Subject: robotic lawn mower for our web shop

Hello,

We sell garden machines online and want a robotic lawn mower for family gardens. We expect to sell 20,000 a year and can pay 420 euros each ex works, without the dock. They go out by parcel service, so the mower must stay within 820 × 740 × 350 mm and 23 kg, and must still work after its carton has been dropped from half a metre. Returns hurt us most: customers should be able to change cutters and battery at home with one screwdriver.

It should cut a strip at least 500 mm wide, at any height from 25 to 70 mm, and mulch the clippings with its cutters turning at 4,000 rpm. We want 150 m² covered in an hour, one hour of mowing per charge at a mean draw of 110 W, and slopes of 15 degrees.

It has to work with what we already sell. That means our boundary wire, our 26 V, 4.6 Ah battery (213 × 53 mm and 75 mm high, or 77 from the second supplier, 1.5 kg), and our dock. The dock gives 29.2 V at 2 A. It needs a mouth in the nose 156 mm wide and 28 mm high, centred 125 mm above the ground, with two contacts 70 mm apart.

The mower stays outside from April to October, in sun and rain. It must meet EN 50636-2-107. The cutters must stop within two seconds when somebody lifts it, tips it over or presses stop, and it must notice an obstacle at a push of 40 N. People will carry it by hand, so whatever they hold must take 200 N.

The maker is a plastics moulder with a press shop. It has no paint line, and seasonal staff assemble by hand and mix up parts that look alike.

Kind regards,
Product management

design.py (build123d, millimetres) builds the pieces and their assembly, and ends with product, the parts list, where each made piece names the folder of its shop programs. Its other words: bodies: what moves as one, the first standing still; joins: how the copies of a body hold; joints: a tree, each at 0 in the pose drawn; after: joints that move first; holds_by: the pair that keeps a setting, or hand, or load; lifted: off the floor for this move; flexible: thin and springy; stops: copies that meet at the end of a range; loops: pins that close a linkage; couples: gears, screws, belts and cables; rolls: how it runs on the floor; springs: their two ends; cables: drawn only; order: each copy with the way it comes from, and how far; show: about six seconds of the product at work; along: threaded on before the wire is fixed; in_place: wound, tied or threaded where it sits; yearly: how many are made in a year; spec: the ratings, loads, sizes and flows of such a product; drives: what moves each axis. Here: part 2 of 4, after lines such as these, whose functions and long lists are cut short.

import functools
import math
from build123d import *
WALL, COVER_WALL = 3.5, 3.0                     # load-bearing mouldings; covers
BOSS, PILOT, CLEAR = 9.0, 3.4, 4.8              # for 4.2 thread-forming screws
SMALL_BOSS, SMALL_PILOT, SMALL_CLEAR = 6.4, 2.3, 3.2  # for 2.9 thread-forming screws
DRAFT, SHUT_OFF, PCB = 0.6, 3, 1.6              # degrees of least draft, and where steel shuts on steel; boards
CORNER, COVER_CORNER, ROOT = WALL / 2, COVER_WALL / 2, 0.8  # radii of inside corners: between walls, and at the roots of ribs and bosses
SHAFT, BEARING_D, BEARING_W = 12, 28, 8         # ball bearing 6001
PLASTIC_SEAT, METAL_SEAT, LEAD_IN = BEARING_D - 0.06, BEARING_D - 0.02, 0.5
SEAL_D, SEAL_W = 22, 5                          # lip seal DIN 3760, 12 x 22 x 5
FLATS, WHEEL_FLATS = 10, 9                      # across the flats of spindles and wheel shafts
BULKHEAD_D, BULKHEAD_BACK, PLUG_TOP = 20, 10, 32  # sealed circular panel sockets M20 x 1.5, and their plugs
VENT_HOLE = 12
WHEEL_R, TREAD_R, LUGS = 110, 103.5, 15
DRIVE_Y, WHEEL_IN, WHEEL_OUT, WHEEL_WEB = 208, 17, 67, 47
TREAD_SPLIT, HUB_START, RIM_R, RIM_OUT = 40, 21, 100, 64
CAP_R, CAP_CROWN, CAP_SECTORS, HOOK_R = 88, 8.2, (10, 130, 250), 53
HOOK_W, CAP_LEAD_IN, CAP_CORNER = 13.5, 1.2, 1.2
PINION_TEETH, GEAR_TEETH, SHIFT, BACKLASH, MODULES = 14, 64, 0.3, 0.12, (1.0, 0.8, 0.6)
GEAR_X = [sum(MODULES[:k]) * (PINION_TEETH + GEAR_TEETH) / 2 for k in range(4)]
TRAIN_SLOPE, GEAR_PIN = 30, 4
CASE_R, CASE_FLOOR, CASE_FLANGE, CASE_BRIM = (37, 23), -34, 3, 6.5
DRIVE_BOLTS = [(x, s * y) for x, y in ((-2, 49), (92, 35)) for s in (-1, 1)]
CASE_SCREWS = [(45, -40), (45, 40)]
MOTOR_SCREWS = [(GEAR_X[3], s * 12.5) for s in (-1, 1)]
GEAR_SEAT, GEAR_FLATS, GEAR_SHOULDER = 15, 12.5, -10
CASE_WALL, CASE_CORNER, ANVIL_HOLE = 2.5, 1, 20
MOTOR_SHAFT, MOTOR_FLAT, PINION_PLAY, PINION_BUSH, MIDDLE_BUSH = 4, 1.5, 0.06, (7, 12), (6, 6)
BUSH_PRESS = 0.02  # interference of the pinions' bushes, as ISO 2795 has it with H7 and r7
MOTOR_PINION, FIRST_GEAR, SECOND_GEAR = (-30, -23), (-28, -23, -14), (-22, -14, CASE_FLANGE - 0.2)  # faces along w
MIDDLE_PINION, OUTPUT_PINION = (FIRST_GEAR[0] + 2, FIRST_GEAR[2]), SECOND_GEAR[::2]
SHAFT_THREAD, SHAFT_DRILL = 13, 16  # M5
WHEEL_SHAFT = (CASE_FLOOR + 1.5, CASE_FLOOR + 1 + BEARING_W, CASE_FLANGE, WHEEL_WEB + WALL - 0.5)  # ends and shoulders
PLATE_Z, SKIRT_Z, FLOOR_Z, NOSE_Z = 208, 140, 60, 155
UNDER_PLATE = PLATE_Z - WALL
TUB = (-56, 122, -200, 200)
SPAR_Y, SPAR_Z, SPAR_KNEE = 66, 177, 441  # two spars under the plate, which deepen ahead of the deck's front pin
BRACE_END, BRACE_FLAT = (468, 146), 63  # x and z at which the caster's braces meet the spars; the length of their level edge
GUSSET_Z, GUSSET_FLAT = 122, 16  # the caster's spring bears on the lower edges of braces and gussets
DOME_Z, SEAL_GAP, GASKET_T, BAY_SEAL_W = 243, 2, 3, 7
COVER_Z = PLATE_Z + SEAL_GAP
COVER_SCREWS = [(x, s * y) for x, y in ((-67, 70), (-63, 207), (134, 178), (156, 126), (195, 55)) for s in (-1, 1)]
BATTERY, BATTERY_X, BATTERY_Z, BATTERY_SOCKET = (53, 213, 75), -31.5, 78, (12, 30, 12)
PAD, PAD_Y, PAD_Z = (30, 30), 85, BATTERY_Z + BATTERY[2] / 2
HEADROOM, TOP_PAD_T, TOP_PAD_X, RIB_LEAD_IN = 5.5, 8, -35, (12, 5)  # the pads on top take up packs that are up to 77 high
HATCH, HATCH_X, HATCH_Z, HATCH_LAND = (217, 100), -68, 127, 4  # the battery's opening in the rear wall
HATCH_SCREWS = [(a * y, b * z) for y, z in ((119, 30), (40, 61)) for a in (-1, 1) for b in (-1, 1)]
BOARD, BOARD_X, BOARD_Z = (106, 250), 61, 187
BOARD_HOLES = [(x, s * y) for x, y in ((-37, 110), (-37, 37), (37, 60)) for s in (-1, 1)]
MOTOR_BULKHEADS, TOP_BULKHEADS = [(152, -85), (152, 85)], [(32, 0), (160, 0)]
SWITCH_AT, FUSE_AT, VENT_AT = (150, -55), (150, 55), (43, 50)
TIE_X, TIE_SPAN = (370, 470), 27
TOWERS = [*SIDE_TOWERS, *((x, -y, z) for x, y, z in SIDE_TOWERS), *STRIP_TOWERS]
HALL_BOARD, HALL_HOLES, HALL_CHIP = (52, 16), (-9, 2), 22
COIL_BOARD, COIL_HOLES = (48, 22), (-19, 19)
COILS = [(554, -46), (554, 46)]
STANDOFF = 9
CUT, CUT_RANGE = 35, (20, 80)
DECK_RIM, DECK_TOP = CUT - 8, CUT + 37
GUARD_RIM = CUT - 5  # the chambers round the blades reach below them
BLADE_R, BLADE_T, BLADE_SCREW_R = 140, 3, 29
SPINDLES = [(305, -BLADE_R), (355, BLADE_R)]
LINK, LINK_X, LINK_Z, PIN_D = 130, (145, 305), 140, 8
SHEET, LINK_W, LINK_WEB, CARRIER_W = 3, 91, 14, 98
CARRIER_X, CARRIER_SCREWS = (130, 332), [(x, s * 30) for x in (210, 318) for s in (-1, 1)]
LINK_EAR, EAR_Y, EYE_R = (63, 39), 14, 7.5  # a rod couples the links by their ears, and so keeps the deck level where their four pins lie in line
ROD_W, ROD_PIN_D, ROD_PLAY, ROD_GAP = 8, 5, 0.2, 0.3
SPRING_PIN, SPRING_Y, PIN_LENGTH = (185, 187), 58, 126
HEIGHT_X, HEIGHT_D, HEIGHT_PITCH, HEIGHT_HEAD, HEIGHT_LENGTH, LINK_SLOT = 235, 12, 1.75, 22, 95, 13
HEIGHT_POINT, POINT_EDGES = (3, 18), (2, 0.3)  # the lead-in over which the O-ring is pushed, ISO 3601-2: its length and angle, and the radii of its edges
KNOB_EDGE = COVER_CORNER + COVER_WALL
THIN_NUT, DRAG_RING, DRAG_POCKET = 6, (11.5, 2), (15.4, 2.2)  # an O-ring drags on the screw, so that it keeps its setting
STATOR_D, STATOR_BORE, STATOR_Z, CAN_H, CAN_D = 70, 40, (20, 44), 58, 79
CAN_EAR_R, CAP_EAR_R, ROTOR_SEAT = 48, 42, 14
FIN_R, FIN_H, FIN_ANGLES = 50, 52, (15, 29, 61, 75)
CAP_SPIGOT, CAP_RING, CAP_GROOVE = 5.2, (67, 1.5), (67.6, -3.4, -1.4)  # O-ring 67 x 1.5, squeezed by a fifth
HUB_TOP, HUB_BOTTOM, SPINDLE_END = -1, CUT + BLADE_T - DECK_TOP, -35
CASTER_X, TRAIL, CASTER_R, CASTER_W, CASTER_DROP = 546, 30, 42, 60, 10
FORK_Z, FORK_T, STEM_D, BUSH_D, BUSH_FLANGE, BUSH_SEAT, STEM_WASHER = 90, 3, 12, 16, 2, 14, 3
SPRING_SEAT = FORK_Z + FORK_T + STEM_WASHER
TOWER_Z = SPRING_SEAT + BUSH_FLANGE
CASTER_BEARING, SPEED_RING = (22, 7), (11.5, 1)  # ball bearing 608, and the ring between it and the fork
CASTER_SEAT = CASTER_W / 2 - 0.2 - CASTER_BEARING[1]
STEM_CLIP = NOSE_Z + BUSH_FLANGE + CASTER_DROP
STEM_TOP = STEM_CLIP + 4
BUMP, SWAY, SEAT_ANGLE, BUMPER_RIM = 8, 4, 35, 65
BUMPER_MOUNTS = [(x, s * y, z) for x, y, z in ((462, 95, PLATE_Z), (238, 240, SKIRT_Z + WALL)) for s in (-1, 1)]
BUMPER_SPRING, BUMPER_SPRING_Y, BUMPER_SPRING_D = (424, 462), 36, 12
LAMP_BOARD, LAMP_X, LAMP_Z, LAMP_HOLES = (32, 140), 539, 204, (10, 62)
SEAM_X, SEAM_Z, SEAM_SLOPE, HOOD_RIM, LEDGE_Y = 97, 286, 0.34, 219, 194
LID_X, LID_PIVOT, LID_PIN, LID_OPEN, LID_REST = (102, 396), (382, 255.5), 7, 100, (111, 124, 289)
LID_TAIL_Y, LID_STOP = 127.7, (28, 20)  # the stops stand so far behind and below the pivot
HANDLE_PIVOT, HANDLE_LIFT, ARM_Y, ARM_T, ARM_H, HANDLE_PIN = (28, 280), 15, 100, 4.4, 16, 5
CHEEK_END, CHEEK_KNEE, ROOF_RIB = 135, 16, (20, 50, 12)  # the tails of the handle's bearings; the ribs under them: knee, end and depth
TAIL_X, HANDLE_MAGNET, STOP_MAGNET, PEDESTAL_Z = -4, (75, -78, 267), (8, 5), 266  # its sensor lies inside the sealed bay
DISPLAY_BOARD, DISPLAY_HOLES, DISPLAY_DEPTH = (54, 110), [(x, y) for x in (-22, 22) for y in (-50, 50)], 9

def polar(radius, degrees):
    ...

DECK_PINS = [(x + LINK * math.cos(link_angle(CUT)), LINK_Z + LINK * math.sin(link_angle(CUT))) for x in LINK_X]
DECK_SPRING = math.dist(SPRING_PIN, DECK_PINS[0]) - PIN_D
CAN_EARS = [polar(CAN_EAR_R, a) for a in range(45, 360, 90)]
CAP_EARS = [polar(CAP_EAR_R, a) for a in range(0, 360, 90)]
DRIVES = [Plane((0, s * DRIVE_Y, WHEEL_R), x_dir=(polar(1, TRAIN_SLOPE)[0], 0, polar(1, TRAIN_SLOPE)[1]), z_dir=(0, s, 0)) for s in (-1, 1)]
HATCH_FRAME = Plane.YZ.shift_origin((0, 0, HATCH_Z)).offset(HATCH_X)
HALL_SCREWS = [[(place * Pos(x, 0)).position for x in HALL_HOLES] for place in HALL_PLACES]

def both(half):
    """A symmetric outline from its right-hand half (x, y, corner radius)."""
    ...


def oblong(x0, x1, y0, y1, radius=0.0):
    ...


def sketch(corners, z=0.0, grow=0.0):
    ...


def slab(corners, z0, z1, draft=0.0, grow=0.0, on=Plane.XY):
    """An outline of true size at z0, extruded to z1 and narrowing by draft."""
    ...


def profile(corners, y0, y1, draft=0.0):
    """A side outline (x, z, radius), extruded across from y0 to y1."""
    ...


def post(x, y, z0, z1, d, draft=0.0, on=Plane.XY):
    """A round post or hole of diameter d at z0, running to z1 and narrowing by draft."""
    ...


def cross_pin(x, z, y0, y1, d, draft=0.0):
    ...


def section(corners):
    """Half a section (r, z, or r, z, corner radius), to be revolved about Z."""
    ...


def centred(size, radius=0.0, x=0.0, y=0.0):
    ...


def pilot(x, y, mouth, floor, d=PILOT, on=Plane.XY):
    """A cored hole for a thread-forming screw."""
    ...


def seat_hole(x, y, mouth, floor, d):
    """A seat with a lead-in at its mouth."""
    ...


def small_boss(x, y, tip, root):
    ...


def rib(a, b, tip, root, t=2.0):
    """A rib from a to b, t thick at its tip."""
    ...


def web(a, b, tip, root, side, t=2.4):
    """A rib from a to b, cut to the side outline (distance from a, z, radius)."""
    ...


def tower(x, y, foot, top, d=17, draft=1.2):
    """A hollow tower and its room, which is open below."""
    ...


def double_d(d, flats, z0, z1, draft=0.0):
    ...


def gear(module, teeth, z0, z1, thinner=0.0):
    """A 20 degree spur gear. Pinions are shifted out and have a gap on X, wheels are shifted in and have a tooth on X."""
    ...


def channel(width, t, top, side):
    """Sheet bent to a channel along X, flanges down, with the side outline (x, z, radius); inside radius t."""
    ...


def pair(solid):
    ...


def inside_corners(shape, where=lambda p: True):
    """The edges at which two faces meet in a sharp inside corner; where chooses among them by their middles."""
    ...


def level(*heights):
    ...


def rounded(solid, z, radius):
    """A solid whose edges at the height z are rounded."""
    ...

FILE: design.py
# ---------------------------------------------------------------- chassis
def case_outline(grow=0.0):
    """The gear case from the side: round at the wheel shaft and at the motor."""
    (r0, r1), length = (r + grow for r in CASE_R), GEAR_X[3]
    lean = math.asin((r0 - r1) / length)
    y0, y1 = r0 * math.tan(math.pi / 4 + lean / 2), r1 * math.tan(math.pi / 4 - lean / 2)
    return [(-r0, -y0, r0 - 1), (length + r1, -y1, r1 - 1), (length + r1, y1, r1 - 1), (-r0, y0, r0 - 1)]


def tub_room():
    return slab(oblong(*TUB, 10), PLATE_Z, FLOOR_Z + WALL, 1, grow=-WALL)


def beam(inset=0.0):
    """The chassis ahead of the tub: a box over the deck that steps down to the caster."""
    plan = both([(TUB[1] - 11, -195, 0), (420, -195, 30), (484, -125, 20), (492, -70, 12), (582, -70, 16)])
    side = [(0, 0, 0), (700, 0, 0), (700, NOSE_Z, 0), (503, NOSE_Z, 6), (481, PLATE_Z, 6), (0, PLATE_Z, 0)]
    return slab(plan, SKIRT_Z, PLATE_Z + 1, 1.5, grow=-inset) & slab(side, -300, 300, grow=-inset, on=Plane.XZ)


def chassis_towers():
    outside = [tower(x, y, PLATE_Z, z) for x, y, z in TOWERS]
    inside = [tower(BOARD_X + x, y, FLOOR_Z + WALL, BOARD_Z - 9, 14, 2) for x, y in BOARD_HOLES]
    return outside + inside


def seal_outline():
    """The inner edge of the seal round the electronics bay."""
    return both([(TUB[0] + WALL, TUB[2] + WALL, 7), (TUB[1] - WALL, TUB[2] + WALL, 7), (TUB[1] - WALL, -112, 16), (180, -112, 12)])


def bay_flange():
    return both([(-73, -217, 22), (118, -217, 10), (130, -190, 4), (141, -186, 4), (141, -133, 6), (202, -133, 26)])


def hatch_outline():
    return centred(HATCH, 3)


def battery_ribs():
    """Rails under the battery, fences that close in on its ends, and two buttresses for its pads. Each fence has a gusset behind it."""
    rear, front, floor = TUB[0] + 11, BATTERY_X + BATTERY[0] / 2 + SEAL_GAP, FLOOR_Z + 1
    ribs = []
    for s in (-1, 1):
        y, end = s * PAD_Y, s * (BATTERY[1] / 2 + 1.6)
        ribs += [rib((rear, y / k), (front + 1, y / k), BATTERY_Z, floor, 2.2) for k in (1, 3)]
        ribs += [rib((rear, end + s * 1.6), (front, end), BATTERY_Z + 20, floor, 2.2), rib((BATTERY_X, end + s), (BATTERY_X, end + s * 16), BATTERY_Z + 16, floor, 2)]
        ribs += [rib((front + 1.2, y - 17), (front + 1.2, y + 17), PAD_Z + 18, floor, 2), rib((front + 1.2, y), (front + 22, y), PAD_Z + 14, floor, 2)]
    return ribs


def spars():
    """They carry the nose and the deck from the tub's front wall; a short rib ties the front end of each to the beam's wall."""
    (x, low), rear, top = BRACE_END, TUB[1] - 3, UNDER_PLATE + 1
    front, foot = x + 1.5, Vector(x + 1.2, SPAR_Y)
    side = [(rear, top, 0), (rear, SPAR_Z, 0), (SPAR_KNEE, SPAR_Z, 12), (x - 4, low, 0), (front, low, 0), (front, top, 0)]
    spar = rib((rear, SPAR_Y), (front, SPAR_Y), low, top, 2.2) & profile(side, 0, 2 * SPAR_Y)
    return [*pair(spar), *pair(rib(foot, foot + Vector(polar(32, 50)), low, top, 2.4) & beam(WALL / 2))]


def caster_ribs():
    """Two braces tie the caster's tower back to the spars, and three gussets steady it."""
    (x, low), tower_at, top, nose = BRACE_END, Vector(CASTER_X, 0), UNDER_PLATE + 1, NOSE_Z - 1
    run = Vector(x, SPAR_Y) - tower_at
    side = [(0, top, 0), (0, GUSSET_Z, 0), (BRACE_FLAT, GUSSET_Z, 0), (run.length - 7, low, 6), (run.length + 5, low, 0), (run.length + 5, top, 0)]
    room = (beam(WALL / 2) + slab(oblong(x, CASTER_X + 10, 0, SPAR_Y), GUSSET_Z, SKIRT_Z)) & slab(oblong(0, 700, -10, SPAR_Y), GUSSET_Z, top)
    ribs = pair(web(tower_at, tower_at + run * 1.05, GUSSET_Z, top, side) & room)
    for angle, length in ((-90, 68), (0, 34), (90, 68)):
        side = [(0, nose, 0), (0, GUSSET_Z, 0), (GUSSET_FLAT, GUSSET_Z, 0), (length - 6, SKIRT_Z, 4), (length, SKIRT_Z, 0), (length, nose, 0)]
        ribs.append(web(tower_at, tower_at + Vector(polar(length, angle)), GUSSET_Z, nose, side))
    return ribs


def drag_pocket():
    return post(HEIGHT_X, 0, UNDER_PLATE, UNDER_PLATE + DRAG_POCKET[1], DRAG_POCKET[0])


def make_chassis():
    towers, deep = chassis_towers(), TUB[0] + WALL - HATCH_X
    with BuildPart() as part:
        add(beam() - beam(WALL))
        add([slab(oblong(*TUB, 10), PLATE_Z, FLOOR_Z, 1), slab(bay_flange(), PLATE_Z, UNDER_PLATE, 1)])
        add(tub_room(), mode=Mode.SUBTRACT)
        fillet(inside_corners(part.part, lambda p: SKIRT_Z + 1 < p.Z < UNDER_PLATE - 1 and abs(p.Y) > 193 and p.X < TUB[1]), CORNER + 0.25)
        fillet(inside_corners(part.part, lambda p: level(UNDER_PLATE, FLOOR_Z + WALL, NOSE_Z - WALL)(p) and (p.X < TUB[1] - 1 or p.X > TUB[1] + 1)), CORNER)
        # ribs under the plate
        add([*spars(), *(rib((x, s * SPAR_Y), (x, s * 191), 197, UNDER_PLATE + 1, 2.4) for x in (225, 300) for s in (-1, 1))])
        # caster tower with braces and gussets
        add([post(CASTER_X, 0, TOWER_Z, NOSE_Z, BUSH_D + 6, -DRAFT), *caster_ribs()])
        fillet(inside_corners(part.part, lambda p: p.X > TUB[1] - 2 and abs(p.Y) < 192 and GUSSET_Z + 1 < p.Z < PLATE_Z - 3), ROOT)
        # outriggers for the bumper's rear feet
        for x, y, z in BUMPER_MOUNTS[2:]:
            s = math.copysign(1, y)
            add(slab(oblong(x - 30, x + 22, *sorted((s * 192, y + s * 15))), SKIRT_Z, z, 1))
            wedge = slab([(s * 192, z - 1, 0), (y + s * 10, z - 1, 0), (y + s * 10, z + 2, 0), (s * 192, z + 22, 0)], 0, 400, on=Plane.YZ)
            add([rib((x + dx, s * 185), (x + dx, y + s * 12), z + 25, z - 1, 2.4) & wedge for dx in (-26, 18)])
        add([*(body for body, _ in towers), *battery_ribs()])
        # stops for the open lid, and blocks for the spring troughs
        x, z = LID_PIVOT[0] - LID_STOP[0] - 1.3, LID_PIVOT[1] - LID_STOP[1]
        add([r for y in (-LID_TAIL_Y, LID_TAIL_Y) for r in (rib((x, y - 6), (x, y + 6), z, PLATE_Z - 1, 2.4), rib((x - 26, y), (x, y), z - 2, PLATE_Z - 1, 2.4))])
        seat, half = BUMPER_SPRING[0], BUMPER_SPRING_D / 2 + 0.4
        add([slab(oblong(seat - 3, seat + 12, y - half - 2.6, y + half + 2.6), PLATE_Z, PLATE_Z + 11, 1) for y in (-BUMPER_SPRING_Y, BUMPER_SPRING_Y)])
        # collars for the gear drives and the battery door
        add([*(slab(case_outline(4.5), -SEAL_GAP, -12, -1, on=frame) - tub_room() for frame in DRIVES), slab(hatch_outline(), SEAL_GAP, deep, -1, HATCH_LAND, HATCH_FRAME)])
        fillet(inside_corners(part.part, lambda p: not TUB[1] - 4 < p.X < TUB[1] + 8 and p.X < BUMPER_SPRING[1]), ROOT)
        # bosses for the gear drives, the door, the bay's cover and the boards
        add([post(x, y, 0, -12, BOSS + 1, -1, on=frame) - tub_room() for frame in DRIVES for x, y in DRIVE_BOLTS])
        add([post(y, z, 0, deep, BOSS, -1, HATCH_FRAME) for y, z in HATCH_SCREWS])
        add([post(x, y, PLATE_Z - 12, UNDER_PLATE, BOSS, -DRAFT) for x, y in COVER_SCREWS[2:]])
        fillet(inside_corners(part.part, lambda p: not TUB[1] - 4 < p.X < TUB[1] + 7 and p.X < BUMPER_SPRING[1]), ROOT * 0.75)
        add([post(x, y, PLATE_Z, COVER_Z, BOSS) for x, y in COVER_SCREWS] + [post(x, y, PLATE_Z - 12, UNDER_PLATE, BOSS, -DRAFT) for x, y in COVER_SCREWS[:2]])
        add([slab(oblong(y - 4.6, y + 4.6, PLATE_Z - 12.1, UNDER_PLATE + 1), x, TUB[0] + 1, -DRAFT, on=Plane.YZ) for x, y in COVER_SCREWS[:2]])
        add([small_boss(BOARD_X + x, y, BOARD_Z, BOARD_Z - 9) for x, y in BOARD_HOLES])
        add([small_boss(x + dx, y, NOSE_Z + STANDOFF, NOSE_Z) for x, y in COILS for dx in COIL_HOLES])
        add([small_boss(p.X, p.Y, p.Z, floor) for screws, floor in zip(HALL_SCREWS, (PLATE_Z, PLATE_Z, NOSE_Z)) for p in screws])
        # openings, seats and holes
        for frame in DRIVES:
            add([slab(case_outline(0.6), -16, 0, -1, on=frame), *(pilot(x, y, 0, -11, on=frame) for x, y in DRIVE_BOLTS)], mode=Mode.SUBTRACT)
        add([slab(hatch_outline(), deep + 3, 0, -1, 0.2, HATCH_FRAME), *(pilot(y, z, 0, 13.6, on=HATCH_FRAME) for y, z in HATCH_SCREWS)], mode=Mode.SUBTRACT)
        add([seat_hole(CASTER_X, 0, TOWER_Z, TOWER_Z + BUSH_SEAT, BUSH_D), seat_hole(CASTER_X, 0, NOSE_Z, NOSE_Z - BUSH_SEAT, BUSH_D),
             post(CASTER_X, 0, TOWER_Z + BUSH_SEAT, NOSE_Z - BUSH_SEAT, BUSH_D - 0.2, DRAFT)], mode=Mode.SUBTRACT)
        add([slab(oblong(seat, seat + 30, y - half, y + half), PLATE_Z, PLATE_Z + 12, -DRAFT) for y in (-BUMPER_SPRING_Y, BUMPER_SPRING_Y)], mode=Mode.SUBTRACT)
        add([room for _, room in towers], mode=Mode.SUBTRACT)
        add([*chassis_holes(), drag_pocket()], mode=Mode.SUBTRACT)
    return part.part


def foot_hole(x, y, z, centring):
    """The room of one of the bumper's feet. The front ones end in a V, into which the springs push them."""
    flank = SWAY * math.tan(math.radians(SEAT_ANGLE))
    ahead = [(x - flank, y - SWAY), (x, y), (x - flank, y + SWAY)] if centring else [(x + 0.2, y - SWAY), (x + 0.2, y + SWAY)]
    return slab([(*c, 0.05) for c in ((x - BUMP, y + SWAY), (x - BUMP, y - SWAY), *ahead)], z - WALL, z, -1, BOSS / 2 + 0.1)


def chassis_holes():
    """Holes right through, most of which widen upward."""
    holes = [pilot(x, y, COVER_Z, PLATE_Z - 12.3) for x, y in COVER_SCREWS]
    holes += [slab(oblong(x + 4.6, TUB[0] - 0.1, y - 2.4, y + 2.4), PLATE_Z - 12.3, PLATE_Z, -DRAFT) for x, y in COVER_SCREWS[:2]]  # cores in the rear bosses
    holes += [post(x, y, z - COVER_WALL, z, CLEAR) for x, y, z in TOWERS]
    holes += [foot_hole(x, y, z, z == PLATE_Z) for x, y, z in BUMPER_MOUNTS]
    holes += [post(x, y, UNDER_PLATE, PLATE_Z, 6, -1) for x, y in CARRIER_SCREWS]
    holes += [post(x, y, UNDER_PLATE, PLATE_Z, BULKHEAD_D + 0.2, -DRAFT) for x, y in MOTOR_BULKHEADS]
    holes += [slab(centred((5, 2.4), 0, x, s * (TIE_SPAN + 1) / 2), UNDER_PLATE, PLATE_Z, -1) for x in TIE_X for s in (-1, 1)]
    return holes + [post(HEIGHT_X, 0, UNDER_PLATE + DRAG_POCKET[1], PLATE_Z, HEIGHT_D + 1, -1)]


def dome(inset=0.0):
    plan = both([(-18, -184, 20), (TUB[1] - WALL + 3, -184, 14), (TUB[1] - WALL + 3, -115, 13), (183, -115, 15)])
    pedestal = centred((HALL_BOARD[1] + 14, HALL_BOARD[0] + 14), 7, HANDLE_MAGNET[0], HANDLE_MAGNET[1] + HALL_CHIP)
    roof, top, radius = DOME_Z - inset, PEDESTAL_Z - inset, COVER_CORNER + COVER_WALL - inset
    return rounded(slab(plan, COVER_Z, roof, 3, grow=-inset), roof, radius) + rounded(slab(pedestal, roof, top, 3, grow=-inset), top, radius)


HANDLE_REST = HANDLE_PIVOT[1] - ARM_H / 2
HANDLE_STOP = HANDLE_PIVOT[1] + (TAIL_X - 2.5 - HANDLE_PIVOT[0]) * math.tan(math.radians(HANDLE_LIFT)) - ARM_H / 2 / math.cos(math.radians(HANDLE_LIFT))


def stop_sensor_holes():
    """Blind, so that the bay stays sealed."""
    return [pilot(p.X, p.Y, p.Z, p.Z + 8.8, SMALL_PILOT) for p in HALL_SCREWS[3]]


def make_bay_cover():
    px, pz = HANDLE_PIVOT
    top, roof, (knee, end, depth) = COVER_Z + COVER_WALL, DOME_Z - COVER_WALL, ROOF_RIB
    cheek = [(px - 20, DOME_Z, 0), (CHEEK_END, DOME_Z, 0), (CHEEK_END - 1, DOME_Z + 2, 0), (px + 16, DOME_Z + CHEEK_KNEE, 8), (px + 7, pz + 8, 6), (px - 7, pz + 8, 6)]
    under = [(-30, roof + 1, 0), (-30, roof - depth, 0), (knee, roof - depth, 0), (end, roof - 1.5, 0), (end + 0.5, roof + 1, 0)]
    with BuildPart() as part:
        add([slab(bay_flange(), COVER_Z, top), dome()])
        add(dome(COVER_WALL), mode=Mode.SUBTRACT)
        fillet(inside_corners(part.part), COVER_CORNER)
        for s in (-1, 1):  # the handle's bearings, rests and stops; rests for the hood and the lid
            for y in (s * ARM_Y - 4.2, s * ARM_Y + 4.2):
                add(profile(cheek, y - 5, y + 5) & rib((px - 30, y), (CHEEK_END, y), pz + 8, DOME_Z, 3))
            add(profile(under, s * ARM_Y - 5, s * ARM_Y + 5) & rib((-30, s * ARM_Y), (end + 1, s * ARM_Y), roof - depth, roof + 1, 2.2) & dome(COVER_WALL / 2))
            add([rib((70, s * ARM_Y - 8), (70, s * ARM_Y + 8), HANDLE_REST, DOME_Z, 3), post(TAIL_X, s * ARM_Y, HANDLE_STOP, DOME_Z, 5, -1),
                 rib((-70, s * 105), (-54, s * 105), HOOD_RIM, top, 2.4)])
            x, y, z = LID_REST
            add([rib((x, s * (y - 5)), (x, s * (y + 4.5)), z, DOME_Z, 2.4), rib((x - 8, s * y), (x, s * y), z - 3, DOME_Z, 2.2)])
        fillet(inside_corners(part.part), ROOT)
        add([cross_pin(px, pz, s * ARM_Y - 10, s * ARM_Y + 10, HANDLE_PIN - 0.05) for s in (-1, 1)], mode=Mode.SUBTRACT)
        add([post(p.X, p.Y, tip, PEDESTAL_Z - 1, SMALL_BOSS, -1) for p in HALL_SCREWS[3] for tip in (p.Z, p.Z + 10.8)])
        add(stop_sensor_holes(), mode=Mode.SUBTRACT)
        add([*(post(x, y, COVER_Z, top, CLEAR) for x, y in COVER_SCREWS), *(post(x, y, DOME_Z - COVER_WALL, DOME_Z, BULKHEAD_D + 0.2) for x, y in TOP_BULKHEADS),
             post(*SWITCH_AT, DOME_Z - COVER_WALL, DOME_Z, 20.2), post(*FUSE_AT, DOME_Z - COVER_WALL, DOME_Z, 20.2), post(*VENT_AT, DOME_Z - COVER_WALL, DOME_Z, VENT_HOLE)], mode=Mode.SUBTRACT)
    return part.part


def make_bay_seal():
    with BuildPart() as part:
        extrude(sketch(seal_outline(), grow=BAY_SEAL_W) - sketch(seal_outline()), amount=GASKET_T, dir=(0, 0, 1))
    return part.part


def make_battery_pad(thick):
    with BuildPart() as part:
        with BuildSketch():
            RectangleRounded(*PAD, 4)
        extrude(amount=thick)
    return part.part


DOOR = (HATCH[0] + 34, HATCH[1] + 34)


def make_battery_door():
    """Z points into the tub. Two ribs press the battery onto its pads, and ride up onto those on its top."""
    back, top = BATTERY_X - BATTERY[0] / 2 - HATCH_X, BATTERY_Z + BATTERY[2] + HEADROOM - HATCH_Z
    tip, (run, rise) = back + 33, RIB_LEAD_IN
    with BuildPart() as part:
        with BuildSketch():
            RectangleRounded(*DOOR, 12)
        extrude(amount=-COVER_WALL)
        with Locations(*HATCH_SCREWS):
            Hole(CLEAR / 2)
        add(slab(hatch_outline(), 0, 5, 1) - slab(hatch_outline(), 0, 5, -1, -2.2))  # the rim that locates the gasket
        for y in (-PAD_Y, PAD_Y):
            add([rib((y, 3 - HATCH[1] / 2), (y, top + 2), back, 0, 1.8), rib((y, top + 0.4), (y, HATCH[1] / 2 - 4), tip, 0, 1.4)])
            add(slab([(top, tip - run, 0), (top + rise, tip, 0), (top, tip, 0)], y - WALL, y + WALL, on=Plane.YZ), mode=Mode.SUBTRACT)
    return part.part


def make_door_gasket():
    with BuildPart() as part:
        extrude(sketch(hatch_outline(), grow=HATCH_LAND) - sketch(hatch_outline(), grow=0.2), amount=GASKET_T, dir=(0, 0, 1))
    return part.part


def bare_board(size, holes):
    with BuildPart() as part:
        with BuildSketch():
            RectangleRounded(*size, 2)
        extrude(amount=PCB)
        with Locations(*holes):
            Hole(SMALL_CLEAR / 2)
    return part.part


LAMP_SCREWS = [(a * LAMP_HOLES[0], b * LAMP_HOLES[1]) for a in (-1, 1) for b in (-1, 1)]


def make_main_board():
    return bare_board(BOARD, BOARD_HOLES)


def make_display_board():
    return bare_board(DISPLAY_BOARD, DISPLAY_HOLES)


def make_lamp_board():
    return bare_board(LAMP_BOARD, LAMP_SCREWS)


def make_hall_board():
    return bare_board(HALL_BOARD, [(x, 0) for x in HALL_HOLES])


def make_wire_sensor_board():
    return bare_board(COIL_BOARD, [(x, 0) for x in COIL_HOLES])


# ---------------------------------------------------------------- gear drives
def gasket_groove():
    """Half in the case and half in its cover."""
    z0, z1 = CASE_FLANGE - SEAL_GAP / 2, CASE_FLANGE + SEAL_GAP / 2
    return slab(case_outline(4.8), z0, z1) - slab(case_outline(0.2), z0, z1)


def drive_flange(z0):
    return slab(case_outline(CASE_BRIM), z0, z0 + CASE_FLANGE).fuse(*(post(x, y, z0, z0 + CASE_FLANGE, 16) for x, y in DRIVE_BOLTS + CASE_SCREWS))


def make_gear_case():
    """Through the hole under the bearing a press's anvil backs the inner ring and the shaft's end; the bearing's seals keep the grease in."""
    floor, seat = CASE_FLOOR, CASE_FLOOR + 1
    with BuildPart() as part:
        add([drive_flange(0), rounded(slab(case_outline(), 0, floor - 3, DRAFT), floor - 3, CASE_CORNER + CASE_WALL)])
        add(slab(case_outline(-CASE_WALL), CASE_FLANGE, floor, DRAFT), mode=Mode.SUBTRACT)
        add([post(0, 0, seat + BEARING_W, floor, BEARING_D + 6, -1), post(GEAR_X[1], 0, SECOND_GEAR[0] - 0.2, floor, 9, -1), post(GEAR_X[2], 0, FIRST_GEAR[0] - 0.2, floor, 9, -1)])
        fillet(inside_corners(part.part, level(0, floor)), CASE_CORNER)
        add([post(x, y, -5, 0, SMALL_BOSS, -1) for x, y in CASE_SCREWS])
        add([seat_hole(0, 0, seat + BEARING_W, seat, PLASTIC_SEAT), post(0, 0, floor - 3, seat, ANVIL_HOLE), *(post(x, 0, seat, 0, GEAR_PIN - 0.04) for x in GEAR_X[1:3])], mode=Mode.SUBTRACT)
        with Locations((GEAR_X[3], 0)):  # the motor's pilot and its two screws
            Hole(13.1 / 2)
        with Locations(*MOTOR_SCREWS):
            Hole(3.4 / 2)
        with Locations(*DRIVE_BOLTS):
            Hole(CLEAR / 2)
        add([gasket_groove(), *(pilot(x, y, CASE_FLANGE, -5, SMALL_PILOT) for x, y in CASE_SCREWS)], mode=Mode.SUBTRACT)
    return part.part


SEAL_AT = CASE_FLANGE + BEARING_W + 2


def make_gear_cover():
    z0, z1 = CASE_FLANGE, 2 * CASE_FLANGE
    with BuildPart() as part:
        add([drive_flange(z0), post(0, 0, SEAL_AT + 1, z1, BEARING_D + 6, -1), post(0, 0, SEAL_AT + SEAL_W, SEAL_AT, SEAL_D + 6, -1)])
        add((slab(case_outline(-2.6), z0, z0 - 2) - slab(case_outline(-4.6), z0, z0 - 2)) - post(0, 0, 0, z0, 71))  # spigot in the case
        add([*(post(x, 0, z1 + 4, z1, 9, -1) for x in GEAR_X[1:3]), post(GEAR_X[2], 0, FIRST_GEAR[2] + 0.2, z0, 8.4, -1)])
        add([gasket_groove(), seat_hole(0, 0, z0, z0 + BEARING_W + 0.3, PLASTIC_SEAT), post(0, 0, z0, SEAL_AT, 20), seat_hole(0, 0, SEAL_AT + SEAL_W, SEAL_AT, SEAL_D),
             seat_hole(GEAR_X[1], 0, z0, z1 + 1.5, GEAR_PIN + 0.08), seat_hole(GEAR_X[2], 0, FIRST_GEAR[2] + 0.2, z1 + 1.5, GEAR_PIN + 0.08)], mode=Mode.SUBTRACT)
        with Locations(*DRIVE_BOLTS):
            Hole(CLEAR / 2)
        with Locations(*CASE_SCREWS):
            Hole(SMALL_CLEAR / 2)
    return part.part


def make_drive_gasket():
    with BuildPart() as part:
        extrude(sketch(case_outline(4.5)) - sketch(case_outline(0.5)), amount=GASKET_T, dir=(0, 0, 1))
    return part.part


def motor_shaft(z0, z1, play=0.0):
    """The motor's shaft has one flat."""
    return post(0, 0, z0, z1, MOTOR_SHAFT + play) & slab(oblong(-9, 9, -9, MOTOR_FLAT + play / 2), z0, z1)


def make_motor_pinion():
    with BuildPart() as part:
        add(gear(MODULES[2], PINION_TEETH, *MOTOR_PINION))
        add(motor_shaft(*MOTOR_PINION, PINION_PLAY), mode=Mode.SUBTRACT)
    return part.part


def make_first_gear():
    """Its pocket is pressed over the teeth of the middle pinion."""
    z0, z1, _ = FIRST_GEAR
    with BuildPart() as part:
        add(gear(MODULES[2], GEAR_TEETH, z0, z1))
        add([gear(MODULES[1], PINION_TEETH, MIDDLE_PINION[0], z1, 0.08), post(0, 0, z0, z1, GEAR_PIN + 0.5),
             post(0, 0, z0, z0 + 2.5, 32, 1) - post(0, 0, z0, z0 + 2.5, 18, -1)], mode=Mode.SUBTRACT)
    return part.part

def bushed_pinion(module, faces, bush):
    with BuildPart() as part:
        add(gear(module, PINION_TEETH, *faces))
        with Locations((0, 0, faces[1])):
            Hole((bush[0] - BUSH_PRESS) / 2)
    return part.part


def make_middle_pinion():
    """It bends the second gear's teeth by 21 MPa at the rated torque, and 42 at the peak."""
    return bushed_pinion(MODULES[1], MIDDLE_PINION, MIDDLE_BUSH)


def make_second_gear():
    """Its bore is pressed over the teeth of the output pinion; its collar keeps it under the output gear."""
    z0, z1, _ = SECOND_GEAR
    with BuildPart() as part:
        add(gear(MODULES[1], GEAR_TEETH, z0, z1))
        revolve(section([(8.6, z1), (10.7, z1), (10.6, GEAR_SHOULDER - 0.5), (8.7, GEAR_SHOULDER - 0.5)]), Axis.Z)
        add([gear(MODULES[0], PINION_TEETH, z0, z1, 0.08), post(0, 0, z0, z1 - 3.5, 43, 1) - post(0, 0, z0, z1 - 3.5, 22, -1)], mode=Mode.SUBTRACT)
    return part.part


def make_output_pinion():
    return bushed_pinion(MODULES[0], OUTPUT_PINION, PINION_BUSH)


def output_gear_bore(z0, z1):
    return double_d(GEAR_SEAT + 0.15, GEAR_FLATS + 0.15, z0, z1)


def make_output_gear():
    with BuildPart() as part:
        add([gear(MODULES[0], GEAR_TEETH, GEAR_SHOULDER, 1), post(0, 0, 1, CASE_FLANGE - 0.3, 22)])
        add(output_gear_bore(GEAR_SHOULDER, CASE_FLANGE), mode=Mode.SUBTRACT)
    return part.part


def make_wheel_shaft():
    a, b, c, d = WHEEL_SHAFT
    r, seat = SHAFT / 2, GEAR_SEAT / 2
    with BuildPart() as part:
        revolve(section([(0, a), (r - 0.5, a), (r, a + 0.5), (r, b), (seat, b), (seat, c), (r, c), (r, d - 0.5), (r - 0.5, d), (0, d)]), Axis.Z)
        for flats, z0, z1 in ((GEAR_FLATS, GEAR_SHOULDER, c), (WHEEL_FLATS, HUB_START, d)):
            with BuildSketch(Plane.XY.offset(z0)), GridLocations(0, flats + 4, 1, 2):
                Rectangle(20, 4)
            extrude(amount=z1 - z0, mode=Mode.SUBTRACT)
        with Locations((0, 0, d)):
            Hole(5 / 2, SHAFT_THREAD)
            Hole(4.2 / 2, SHAFT_DRILL)
    return part.part


# ---------------------------------------------------------------- wheels
TYRE_SEAT = [(RIM_R, WHEEL_IN), (RIM_R - 0.5, RIM_OUT, 1.5), (CAP_R + 0.7, RIM_OUT)]


def make_wheel():
    web = WHEEL_WEB + WALL
    body = [(0, WHEEL_IN), *TYRE_SEAT, (CAP_R + 0.5, web, COVER_CORNER), (0, web)]
    room = [(0, WHEEL_IN), (RIM_R - 3.1, WHEEL_IN), (RIM_R - 3.6, RIM_OUT - 3, COVER_CORNER), (CAP_R + 3.9, RIM_OUT - 3, COVER_CORNER),
            (CAP_R + 3.6, WHEEL_WEB, COVER_CORNER + COVER_WALL), (0, WHEEL_WEB)]
    with BuildPart() as part:
        revolve(section(body), Axis.Z)
        revolve(section(room), Axis.Z, mode=Mode.SUBTRACT)
        spokes = Compound([rib(polar(8, a), polar(RIM_R - 2, a), HUB_START + 4, RIM_OUT - 2, 2.2) for a in range(40, 400, 60)])
        add([post(0, 0, HUB_START, WHEEL_WEB, 18, -DRAFT), *(spokes & Solid.revolve(section(body), 360, Axis.Z)).solids()])
        fillet(inside_corners(part.part), ROOT)
        add(double_d(SHAFT + 0.12, WHEEL_FLATS + 0.12, HUB_START, web), mode=Mode.SUBTRACT)
        add([slab(oblong(HOOK_R - 4, HOOK_R + 0.1, -6.2, 6.2), WHEEL_WEB, web, -1).rotate(Axis.Z, a) for a in CAP_SECTORS], mode=Mode.SUBTRACT)
    return part.part


def make_tyre():
    """Moulded over the wheel's rim, with two staggered rows of lugs."""
    band = [(TREAD_R - 0.4, WHEEL_IN), (TREAD_R, TREAD_SPLIT), (TREAD_R - 0.5, WHEEL_OUT, 4), (CAP_R + 1.5, WHEEL_OUT), (CAP_R + 0.8, WHEEL_OUT - 0.7), *TYRE_SEAT[::-1]]
    lug = [(TREAD_R - 2, -5, 0), (WHEEL_R, -2.4, 0.8), (WHEEL_R, 2.4, 0.8), (TREAD_R - 2, 5, 0)]
    with BuildPart() as part:
        revolve(section(band), Axis.Z)
        for turn, (z0, z1) in ((0, (TREAD_SPLIT - 8, WHEEL_OUT - 2)), (180 / LUGS, (WHEEL_IN + 0.5, TREAD_SPLIT + 8))):
            one = slab(lug, TREAD_SPLIT, z0, 0.8) + slab(lug, TREAD_SPLIT, z1, 0.8)
            add([one.rotate(Axis.Z, turn + 360 * k / LUGS) for k in range(LUGS)])
    return part.part


def cap_dome(drop, radius, above=False):
    """The solid under (or over) the cap's dome, lowered by drop."""
    z, far = WHEEL_OUT - drop, WHEEL_OUT + 20 if above else WHEEL_WEB + WALL
    lean = 0.4 if above else 0.3
    crown = [(radius, z + 1 + (CAP_R - radius) * 0.15), (40, z + CAP_CROWN, 150), (0, z + CAP_CROWN)]
    return Solid.revolve(section([(0, far), (radius + lean, far), *crown]), 360, Axis.Z)


def cap_sectors(grow, draft):
    """The three fields between the arms."""
    root, rim = polar(52, 30), polar(110, 47)
    field = [(root[0], -root[1], 9), (rim[0], -rim[1], 0), (130, 0, 0), (*rim, 0), (*root, 9), (52 / math.cos(math.radians(30)), 0, 42)]
    return Compound([slab(field, WHEEL_OUT - 14, WHEEL_OUT + 12, draft, grow).rotate(Axis.Z, a) for a in CAP_SECTORS])


def cap_room():
    return cap_dome(2.5, CAP_R - 3) - (cap_sectors(2.2, -1) & cap_dome(6.5, CAP_R, above=True))


def cap_slots():
    arc = (post(0, 0, WHEEL_OUT - 8, WHEEL_OUT + 8, 126, -1) - post(0, 0, WHEEL_OUT - 8, WHEEL_OUT + 8, 2 * HOOK_R - 1, 1)) & slab([(0, 0, 0), (80, -40, 0), (80, 40, 0)], WHEEL_OUT - 8, WHEEL_OUT + 8, -1)
    return [arc.rotate(Axis.Z, a) for a in CAP_SECTORS]


def hook_sides():
    """A hook narrows toward its barb, as the mould's halves shut on each other in line with its sides."""
    return slab(centred((200, HOOK_W)), WHEEL_OUT + 5, WHEEL_WEB - 4, SHUT_OFF)


def make_wheel_cap():
    barb = [(HOOK_R - 2.4, WHEEL_OUT + 5, 0), (HOOK_R - 2.1, WHEEL_WEB - 4, 0), (HOOK_R - 0.6, WHEEL_WEB - 4, 0), (HOOK_R + 0.8, WHEEL_WEB - 0.8, 0), (HOOK_R + 0.8, WHEEL_WEB - 0.1, 0),
            (HOOK_R, WHEEL_WEB - 0.1, 0), (HOOK_R - 0.3, WHEEL_OUT + 1, 0), (HOOK_R - 1.6, WHEEL_OUT + 1, 0), (HOOK_R - 1.6, WHEEL_OUT + 5, 0)]
    arms = (post(0, 0, WHEEL_WEB, WHEEL_OUT + 11, 2 * CAP_R - 7.4, -1) & cap_dome(0, CAP_R, above=True)) - cap_sectors(3.4, 1)
    with BuildPart() as part:
        add(cap_dome(-1.2, CAP_R - 0.2))
        add(arms, mode=Mode.SUBTRACT)  # leaves ribs round arms and rim
        for room in (cap_sectors(-0.2, -1) & cap_dome(4, CAP_R - 3.3, above=True), cap_room()):
            add(room, mode=Mode.SUBTRACT)
            fillet([edge for edge in inside_corners(part.part) if edge in part.edges(Select.LAST)], CAP_CORNER)
        chamfer(part.edges().group_by(Axis.Z)[0].sort_by(SortBy.LENGTH)[-1], CAP_LEAD_IN)
        add(post(0, 0, WHEEL_OUT + 7, WHEEL_OUT + 10, 79) - post(0, 0, WHEEL_OUT + 7, WHEEL_OUT + 10, 76), mode=Mode.SUBTRACT)  # groove round the centre
        crown = WHEEL_OUT + CAP_CROWN
        revolve(section([(20.6, crown - 0.5), (22.6, crown - 0.5), (22.3, crown + 0.8), (20.9, crown + 0.8)]), Axis.Z)
        add(cap_slots(), mode=Mode.SUBTRACT)
        add([(profile(barb, -HOOK_W, HOOK_W) & hook_sides()).rotate(Axis.Z, a) for a in CAP_SECTORS])  # hooks
    return part.part


# ---------------------------------------------------------------- caster
FORK_W = CASTER_W + 2 * FORK_T + 2
FORK_SIDE = [(-18, FORK_Z + 10, 0), (-18, FORK_Z - 8, 0), (-TRAIL - 17, CASTER_R - 11, 9), (-TRAIL + 8, CASTER_R - 11, 9), (16, FORK_Z - 8, 0), (16, FORK_Z + 10, 0)]
AXLE_CLIP = FORK_W / 2 + 0.3


def make_caster_fork():
    with BuildPart() as part:
        add(channel(FORK_W, FORK_T, FORK_Z + FORK_T, FORK_SIDE))
        Hole(STEM_D / 2 + 0.05)
        with Locations(Plane.XZ), Locations((-TRAIL, CASTER_R)):
            Hole(PIN_D / 2 + 0.1)
    return part.part


STEM = [(0, FORK_Z - 3), (9, FORK_Z - 3), (9, FORK_Z), (STEM_D / 2 - 0.04, FORK_Z), (STEM_D / 2 - 0.04, STEM_TOP - 0.6), (STEM_D / 2 - 0.6, STEM_TOP), (0, STEM_TOP)]
STEM_GROOVE = (10, STEM_CLIP, STEM_CLIP + 1.25)  # DIN 6799 10


def rolled_pin(corners, grooves):
    with BuildPart() as part:
        revolve(section(corners), Axis.Z)
        for d, z0, z1 in grooves:
            revolve(section([(d / 2, z0), (d, z0), (d, z1), (d / 2, z1)]), Axis.Z, mode=Mode.SUBTRACT)
    return part.part


def make_caster_stem():
    return rolled_pin(STEM, [STEM_GROOVE])


def plain_pin(length):
    r, z = PIN_D / 2, length / 2
    return [(0, -z), (r - 0.6, -z), (r, -z + 0.6), (r, z - 0.6), (r - 0.6, z), (0, z)]


def clip_grooves(at):
    return [(7, *sorted((s * at, s * (at + 0.95)))) for s in (-1, 1)]  # DIN 6799 7


AXLE_PIN, AXLE_GROOVES = plain_pin(FORK_W + 9), clip_grooves(AXLE_CLIP)


def make_caster_axle():
    return rolled_pin(AXLE_PIN, AXLE_GROOVES)


def make_caster_half():
    """Half of the barrel wheel, with the seat of a sealed bearing; two are welded together, the tongue of each in the other's rebate."""
    w, r, seat = CASTER_W / 2, CASTER_R, CASTER_BEARING[0] / 2 - 0.03
    shell = [(r, 0), (r - 1.2, w - 0.5, 24), (seat + LEAD_IN, w - 0.5), (seat, w - 0.5 - LEAD_IN), (seat, CASTER_SEAT), (9.4, CASTER_SEAT), (9.8, 0), (12.4, 0), (13.8, w - 4),
             (r - 4.6, w - 4, 20.5), (r - WALL, 0)]
    with BuildPart() as part:
        revolve(section(shell), Axis.Z)
        add((post(0, 0, 0, -1.5, 2 * r - 4) - post(0, 0, 0, -1.5, 2 * (r - WALL) + 0.4)) & slab(oblong(-r, r, 5, r), -2, 0))
        add((post(0, 0, 0, 1.6, 2 * r - 3.9) - post(0, 0, 0, 1.6, r)) & slab(oblong(-r, r, -r, -4.7), 0, 2), mode=Mode.SUBTRACT)
    return part.part


# ---------------------------------------------------------------- deck
DECK_PLAN = [(143, -250, 50), (194, -306, 70), (440, -306, 130), (530, -240, 120), (570, -150, 40), (570, -80, 8), (CASTER_X - 80, -80, 76)]
DECK_PIN_HOLE = PIN_D - 0.09
DECK_RIB_H, DECK_RIB_Y, DECK_RIB_FLAT, MOTOR_ROOM = (32, 4), (40, 240), 30, 60  # the roof's ribs at their two ends, and how far they pass from a spindle
DECK_EDGE = [(100, 0, 0), (600, 0, 0), (600, DECK_TOP - 10, 0), (520, DECK_RIM, 90), (200, DECK_RIM, 60), (100, DECK_RIM + 24, 0)]


def deck_body(inset=0.0):
    """Skirt, bevelled roof, and the two pedestals for the link pins."""
    plan, eave = both(DECK_PLAN), DECK_TOP - 8 - inset * 0.4
    body = slab(plan, DECK_RIM - 2, eave, 1.5, grow=-inset) + slab(plan, eave, DECK_TOP - inset, 40, grow=-inset - (eave - DECK_RIM + 2) * math.tan(math.radians(1.5)))
    for x, z in DECK_PINS:
        top = z + 9 - inset * 0.8
        side = [(x - 18 + inset, DECK_TOP - 6, 0), (x + 18 - inset, DECK_TOP - 6, 0), (x + 7.5 - inset * 0.8, top, 3), (x - 7.5 + inset * 0.8, top, 3)]
        body += profile(side, -60, 60) & slab(centred((80, LINK_W - 2 * SHEET - 1.2 - 2 * inset), 0, x), z + 10, DECK_TOP - 6, -DRAFT)
    return body


def deck_guard():
    """The walls and ribs of the two mulching chambers, which open into each other. Short walls and the caster's bay close them all round"""
    root, (rear, front) = DECK_TOP - WALL + 1, (x for x, _ in DECK_PINS)
    rings = [post(x, y, GUARD_RIM, root, 2 * BLADE_R + 16, -DRAFT) for x, y in SPINDLES]
    chambers = [post(x, y, GUARD_RIM, root, 2 * BLADE_R + 10, DRAFT) for x, y in SPINDLES]
    rings[1] -= slab(oblong(rear, CASTER_X, -20, 69), root + 1, GUARD_RIM - 1, -DRAFT)
    beside = -LINK_W / 2 - 4
    closers = [rib(a, b, GUARD_RIM, root, 3) for a, b in (((rear - 19.6, -6), (rear - 19.6, 38)), ((front - 24, beside), (front + 56.5, beside)), ((482, 72.5), (491, 62.5)))]
    ribs = [rib(Vector(x, y) + Vector(polar(CAN_EAR_R + 3, a)), Vector(x, y) + Vector(polar(BLADE_R + 6, a)), root - 8, root, 2.4) for x, y in SPINDLES for a in range(45, 360, 90)]
    passages = [slab(plan, root + 1, GUARD_RIM - 1, -2) for plan in (centred((33, LINK_W), 0, rear), centred((33, LINK_W), 0, front), oblong(rear, 375, -20, 20))]
    return rings[0].fuse(rings[1], *closers).cut(*chambers).fuse(*ribs).cut(*passages)


def deck_ribs():
    """From each pedestal a rib runs out over the roof past each motor; they keep the blades level"""
    (high, low), (start, end), root, ribs = DECK_RIB_H, DECK_RIB_Y, DECK_TOP - 1, []
    for spindle in SPINDLES:
        s = math.copysign(1, spindle[1])
        for (x, _), hand in zip(DECK_PINS, (s, -s)):
            foot = Vector(x, s * start)
            way = Vector(spindle) - foot
            way = way.normalized().rotate(Axis.Z, hand * math.degrees(math.asin(MOTOR_ROOM / way.length)))
            length = (end - start) / abs(way.Y)
            side = [(0, root, 0), (0, DECK_TOP + high, 0), (DECK_RIB_FLAT, DECK_TOP + high, 0), (length - 1, DECK_TOP + low, 0), (length, root, 0)]
            ribs.append(web(foot, foot + way * length, DECK_TOP + high, root, side))
    return ribs


def make_deck():
    under = DECK_TOP - WALL
    with BuildPart() as part:
        add([deck_body(), *deck_ribs()])
        add([deck_body(WALL), profile(DECK_EDGE, -400, 400)], mode=Mode.SUBTRACT)
        add(Compound([deck_guard()]) & deck_body(WALL / 2))
        add([post(x + dx, y + dy, under - 9, under, BOSS, -DRAFT) for x, y in SPINDLES for dx, dy in CAN_EARS])  # motor seats
        add([*deck_holes(), *(cross_pin(x, z, -60, 60, DECK_PIN_HOLE) for x, z in DECK_PINS)], mode=Mode.SUBTRACT)
    return part.part


def deck_holes():
    under = DECK_TOP - WALL
    return [hole for x, y in SPINDLES for hole in (post(x, y, under, DECK_TOP, CAN_NOSE[0] + 0.4, -1), *(pilot(x + dx, y + dy, DECK_TOP, under - 9) for dx, dy in CAN_EARS))]


# ---------------------------------------------------------------- deck suspension
DECK_STOP = LINK_Z + (CUT_RANGE[1] - CUT_RANGE[0]) / 2 + PIN_D / 2  # the rear deck pin meets the carrier here
CARRIER_SIDE = [(CARRIER_X[0], UNDER_PLATE + 5, 0), (CARRIER_X[0], LINK_Z - 12, 8), (LINK_X[0] + 13, LINK_Z - 12, 8), (LINK_X[0] + 24, DECK_STOP, 8),
                (LINK_X[1] - 16, DECK_STOP, 6), (LINK_X[1] - 12, LINK_Z - 12, 8), (LINK_X[1] + 13, LINK_Z - 12, 8), (CARRIER_X[1], 181, 8), (CARRIER_X[1], UNDER_PLATE + 5, 0)]
LINK_END = [(0, LINK_WEB + 5, 0), (0, 9, 1.5), (-12, 9, 6), (-12, -11, 8)]  # the web stops at the pins, clear of the coupling rod
LINK_SIDE = [*LINK_END, *((LINK - x, z, r) for x, z, r in LINK_END[::-1])]
LINK_SLOT_X = (85, 104)
EAR_ROOT = EAR_Y + SHEET
ROD_PITCH = LINK_X[1] - LINK_X[0] - 2 * ROD_PLAY  # the deck's weight pulls on the rod and takes up the play of its pins
CLINCH_HOLE = 6.4


def make_link_carrier():
    with BuildPart() as part:
        add(channel(CARRIER_W, SHEET, UNDER_PLATE, CARRIER_SIDE))
        with Locations(Plane.XZ), Locations(*((x, LINK_Z) for x in LINK_X), SPRING_PIN):
            Hole(PIN_D / 2 + 0.1, CARRIER_W)
        with Locations((HEIGHT_X, 0, UNDER_PLATE)):
            Hole(HEIGHT_D / 2 + 0.5)
        with Locations(*((x, y, UNDER_PLATE) for x, y in CARRIER_SCREWS)):
            Hole(CLINCH_HOLE / 2)
    return part.part


def ear_window(tip, radius=0.0):
    """The opening in a link's web, round a tongue that reaches from the ear's root to tip."""
    rear, front, y, relief = LINK_EAR[0] - EYE_R, LINK_EAR[0] + EYE_R, EAR_ROOT + SHEET, SHEET / 2
    return [(rear - SHEET, y, relief), (rear - SHEET, -y, SHEET), (front + SHEET, -y, SHEET), (front + SHEET, y, relief),
            (front, y, relief), (front, tip, radius), (rear, tip, radius), (rear, y, relief)]


def make_deck_link():
    (x, z), top, inner = LINK_EAR, LINK_WEB + SHEET, EAR_Y - SHEET
    ear = [(EAR_ROOT, LINK_WEB, 0), (EAR_ROOT, top, 0), (EAR_Y, top, SHEET), (EAR_Y, z + 2 * EYE_R, 0), (inner, z + 2 * EYE_R, 0), (inner, LINK_WEB, 2 * SHEET)]
    with BuildPart() as part:
        add(channel(LINK_W, SHEET, top, LINK_SIDE))
        with Locations(Plane.XZ), Locations((0, 0), (LINK, 0)):
            Hole(PIN_D / 2 + 0.1, LINK_W)
        with BuildSketch(Plane.XY.offset(LINK_WEB)):
            with Locations((sum(LINK_SLOT_X) / 2, 0)):
                SlotCenterToCenter(LINK_SLOT_X[1] - LINK_SLOT_X[0], LINK_SLOT)
            add(sketch(ear_window(EAR_ROOT)))
        extrude(amount=SHEET, mode=Mode.SUBTRACT)
        add(slab(ear, 0, LINK, on=Plane.YZ) & profile(oblong(x - EYE_R, x + EYE_R, 0, z + EYE_R, EYE_R), 0, LINK_W))
        with Locations(Plane.XZ), Locations(LINK_EAR):
            Hole((ROD_PIN_D + ROD_PLAY) / 2, LINK_W)
    return part.part


ROD_EYES = [(s * ROD_PITCH / 2, 0) for s in (-1, 1)]
ROD_END = [(ROD_PITCH / 2 + x, y, r) for x, y, r in ((-2 * EYE_R, -ROD_W / 2, 10), (-EYE_R / 2, -EYE_R, 10), (EYE_R, -EYE_R, 7))]
ROD_OUTLINE = both([*((-x, y, r) for x, y, r in ROD_END[::-1]), *ROD_END])


def make_coupling_rod():
    with BuildPart() as part:
        extrude(sketch(ROD_OUTLINE), amount=SHEET, dir=(0, 0, 1))
        with Locations(*ROD_EYES):
            Hole((ROD_PIN_D + ROD_PLAY) / 2)
    return part.part


ROD_CLIP, ROD_PIN_LENGTH = 2 * (SHEET + ROD_GAP), 10
ROD_PIN = [(0, -2), (4, -2), (4, 0), (ROD_PIN_D / 2, 0), (ROD_PIN_D / 2, ROD_PIN_LENGTH - 0.6), (ROD_PIN_D / 2 - 0.6, ROD_PIN_LENGTH), (0, ROD_PIN_LENGTH)]
ROD_PIN_GROOVE = (4, ROD_CLIP, ROD_CLIP + 0.75)  # DIN 6799 4


def make_rod_pin():
    return rolled_pin(ROD_PIN, [ROD_PIN_GROOVE])


PIN_CLIP = CARRIER_W / 2 + 2  # with all of the deck's side play, the clips of its rear pin pass outside the carrier
PIN_WASHER = (8.4, 16, 0, 1.6)  # fills that gap on the three pins that turn in the carrier
LINK_PIN = plain_pin(PIN_LENGTH)
HOOK_GROOVES = [(6.5, s * SPRING_Y - 1, s * SPRING_Y + 1) for s in (-1, 1)]
LINK_PIN_GROOVES = clip_grooves(PIN_CLIP) + HOOK_GROOVES


def make_link_pin():
    return rolled_pin(LINK_PIN, LINK_PIN_GROOVES)


def make_height_screw():
    """M12, with a flat head under the rear link, and a long point with rounded edges that leads the O-ring on."""
    r, head, (point, angle) = HEIGHT_D / 2, HEIGHT_HEAD / 2, HEIGHT_POINT
    tip = r - point * math.tan(math.radians(angle))
    return rolled_pin([(0, -5), (head - 1, -5), (head, -4), (head, 0), (r, 0), (r, HEIGHT_LENGTH - point, POINT_EDGES[0]), (tip, HEIGHT_LENGTH, POINT_EDGES[1]), (0, HEIGHT_LENGTH)], [])


def knob_outline():
    return [(*polar(*((31, 30 * k) if k % 2 == 0 else (22, 30 * k))), 6) for k in range(12)]


def make_height_knob():
    """A fluted cup, keyed to the lower nut and clamped by the upper one."""
    with BuildPart() as part:
        add([rounded(slab(knob_outline(), 0, 16, 1), 0, KNOB_EDGE), post(0, 0, 0, -5, 26, 1)])
        add(slab(knob_outline(), 16, 3, 1, grow=-2.8), mode=Mode.SUBTRACT)
        fillet(inside_corners(part.part), COVER_CORNER)
        add([post(0, 0, 0, 3, HEIGHT_D + 0.5), slab([(*polar(10.55, 60 * k), 0) for k in range(6)], 0, -5, -DRAFT)], mode=Mode.SUBTRACT)
    return part.part


def coil(outer, wire, length):
    with BuildPart() as part:
        with BuildSketch():
            Circle(outer / 2)
            Circle(outer / 2 - wire, mode=Mode.SUBTRACT)
        extrude(amount=length)
    return part.part


SPRINGS = {"deck": (11, 1.1, DECK_SPRING), "bumper": (BUMPER_SPRING_D, 1.0, BUMPER_SPRING[1] - BUMPER_SPRING[0]), "handle": (10, 1.0, HANDLE_REST - DOME_Z),
           "caster": (28, 1.8, GUSSET_Z - SPRING_SEAT)}


def make_deck_spring():
    return coil(*SPRINGS["deck"])


def make_bumper_spring():
    return coil(*SPRINGS["bumper"])


def make_handle_spring():
    return coil(*SPRINGS["handle"])


def make_caster_spring():
    return coil(*SPRINGS["caster"])


# ---------------------------------------------------------------- blade motors and blades
CAN_NOSE = (33, -7)
LOWER_BEARING, UPPER_BEARING = SEAL_W + 2, CAN_H - BEARING_W
CAN_CABLE, CAN_GROMMET = polar(25, 225), 11


def make_motor_can(stock=0.0):
    """Finned die casting, bored for stator, bearing and seal; stock is what the casting has on those faces."""
    r, bore, seat, seal, c = CAN_D / 2, STATOR_D / 2 - stock, METAL_SEAT / 2 - stock, SEAL_D / 2 - stock, LEAD_IN
    nose, end, hub = CAN_NOSE[0] / 2, CAN_NOSE[1], LOWER_BEARING + BEARING_W
    lean = lambda length: 0.012 * length * bool(stock)
    wall = [(10.1, SEAL_W), (seal - lean(SEAL_W), SEAL_W), (seal, c), (seal + c, 0), (12.3, 0), (12.7, end), (nose - 0.3, end), (nose, 0), (r + 0.7, 0), (r, CAN_H), (bore + c, CAN_H), (bore, CAN_H - c),
            (bore - lean(40), STATOR_Z[0]), (STATOR_D / 2 - 1.5, STATOR_Z[0]), (STATOR_D / 2 - 2, 4), (17.6, 4), (17.2, hub), (seat + c, hub), (seat, hub - c), (seat - lean(BEARING_W), LOWER_BEARING), (10, LOWER_BEARING)]
    with BuildPart() as part:
        revolve(section(wall), Axis.Z)
        add([slab(oblong(r - 2.5, FIN_R, -1.9, 1.9, 1.4), 0, FIN_H, 1.1).rotate(Axis.Z, a + quarter) for a in FIN_ANGLES for quarter in range(0, 360, 90)])
        for (x, y), a in zip(CAN_EARS, range(45, 360, 90)):
            add(slab(oblong(r - 1, CAN_EAR_R + 7, -7, 7, 3), 0, 4, 2).rotate(Axis.Z, a))
            add(post(x, y, 0, 4, CLEAR), mode=Mode.SUBTRACT)
        for (x, y), a in zip(CAP_EARS, range(0, 360, 90)):
            add(slab(oblong(r - 1.5, CAP_EAR_R + 4, -3.6, 3.6, 1.5), CAN_H, 0, -0.7).rotate(Axis.Z, a))
            add(post(x, y, CAN_H, CAN_H - 9, 2.6, 1), mode=Mode.SUBTRACT)
    return part.part


def make_motor_cap(stock=0.0):
    r, spigot, seat = CAN_D / 2, STATOR_D / 2 - 0.02 + stock, METAL_SEAT / 2 - stock
    lean, (groove, g0, g1) = 0.1 * bool(stock), CAP_GROOVE
    grooved = [(spigot - LEAD_IN, -CAP_SPIGOT), (spigot, LEAD_IN - CAP_SPIGOT), (spigot, g0), (groove / 2, g0), (groove / 2, g1), (spigot, g1), (spigot, 0)]
    wall = [(0, 1), (10, 1), (10, 0), (seat - lean, 0), (seat, LEAD_IN - BEARING_W), (seat + LEAD_IN, -BEARING_W), (17.5, -BEARING_W), (17.9, 0), (31.5, 0), (31.8, -CAP_SPIGOT),
            *([(spigot, -CAP_SPIGOT), (spigot + 0.2, 0)] if stock else grooved), (r, 0), (r, 3), (17.5, 3), (15.5, 5), (0, 5)]
    with BuildPart() as part:
        revolve(section(wall), Axis.Z)
        add([slab(oblong(r - 2, CAP_EAR_R + 4, -4, 4, 1.5), 0, 3).rotate(Axis.Z, a) for a in range(0, 360, 90)])
        with Locations(CAN_CABLE):
            Hole(CAN_GROMMET / 2)
        with Locations(*CAP_EARS):
            Hole(SMALL_CLEAR / 2)
    return part.part


SPINDLE_STEP, TIP_D, TIP_FLATS, SPINDLE_GROOVE, SPINDLE_POINT = -8.5, 11, 9, (6.4, -32, -28), 1.6
HUB_PLAY, HUB_RELIEF, HUB_LANDS, BELL_TOP, LATCH_W, CHEEK_ANGLE = 0.06, 0.55, (-9, -31.5), -10, 6, 42


def make_spindle():
    r, tip, seat, (groove, g0, g1), end = SHAFT / 2, TIP_D / 2, ROTOR_SEAT / 2, SPINDLE_GROOVE, SPINDLE_END
    low, top = LOWER_BEARING + BEARING_W, UPPER_BEARING - 0.2
    turned = [(0, end), (tip - SPINDLE_POINT, end), (tip, end + SPINDLE_POINT), (tip, g0), (groove / 2, g0), (groove / 2, g1), (tip, g1), (tip, SPINDLE_STEP), (r, SPINDLE_STEP + r - tip),
              (r, low), (seat, low), (seat, top), (r, top), (r, CAN_H - 0.5), (r - 0.5, CAN_H), (0, CAN_H)]
    with BuildPart() as part:
        revolve(section(turned), Axis.Z)
        for flats, shoulder in ((FLATS, HUB_TOP), (TIP_FLATS, SPINDLE_STEP)):
            with BuildSketch(Plane.XY.offset(end)), GridLocations(0, flats + 4, 1, 2):
                Rectangle(20, 4)
            extrude(amount=shoulder - end, mode=Mode.SUBTRACT)
    return part.part
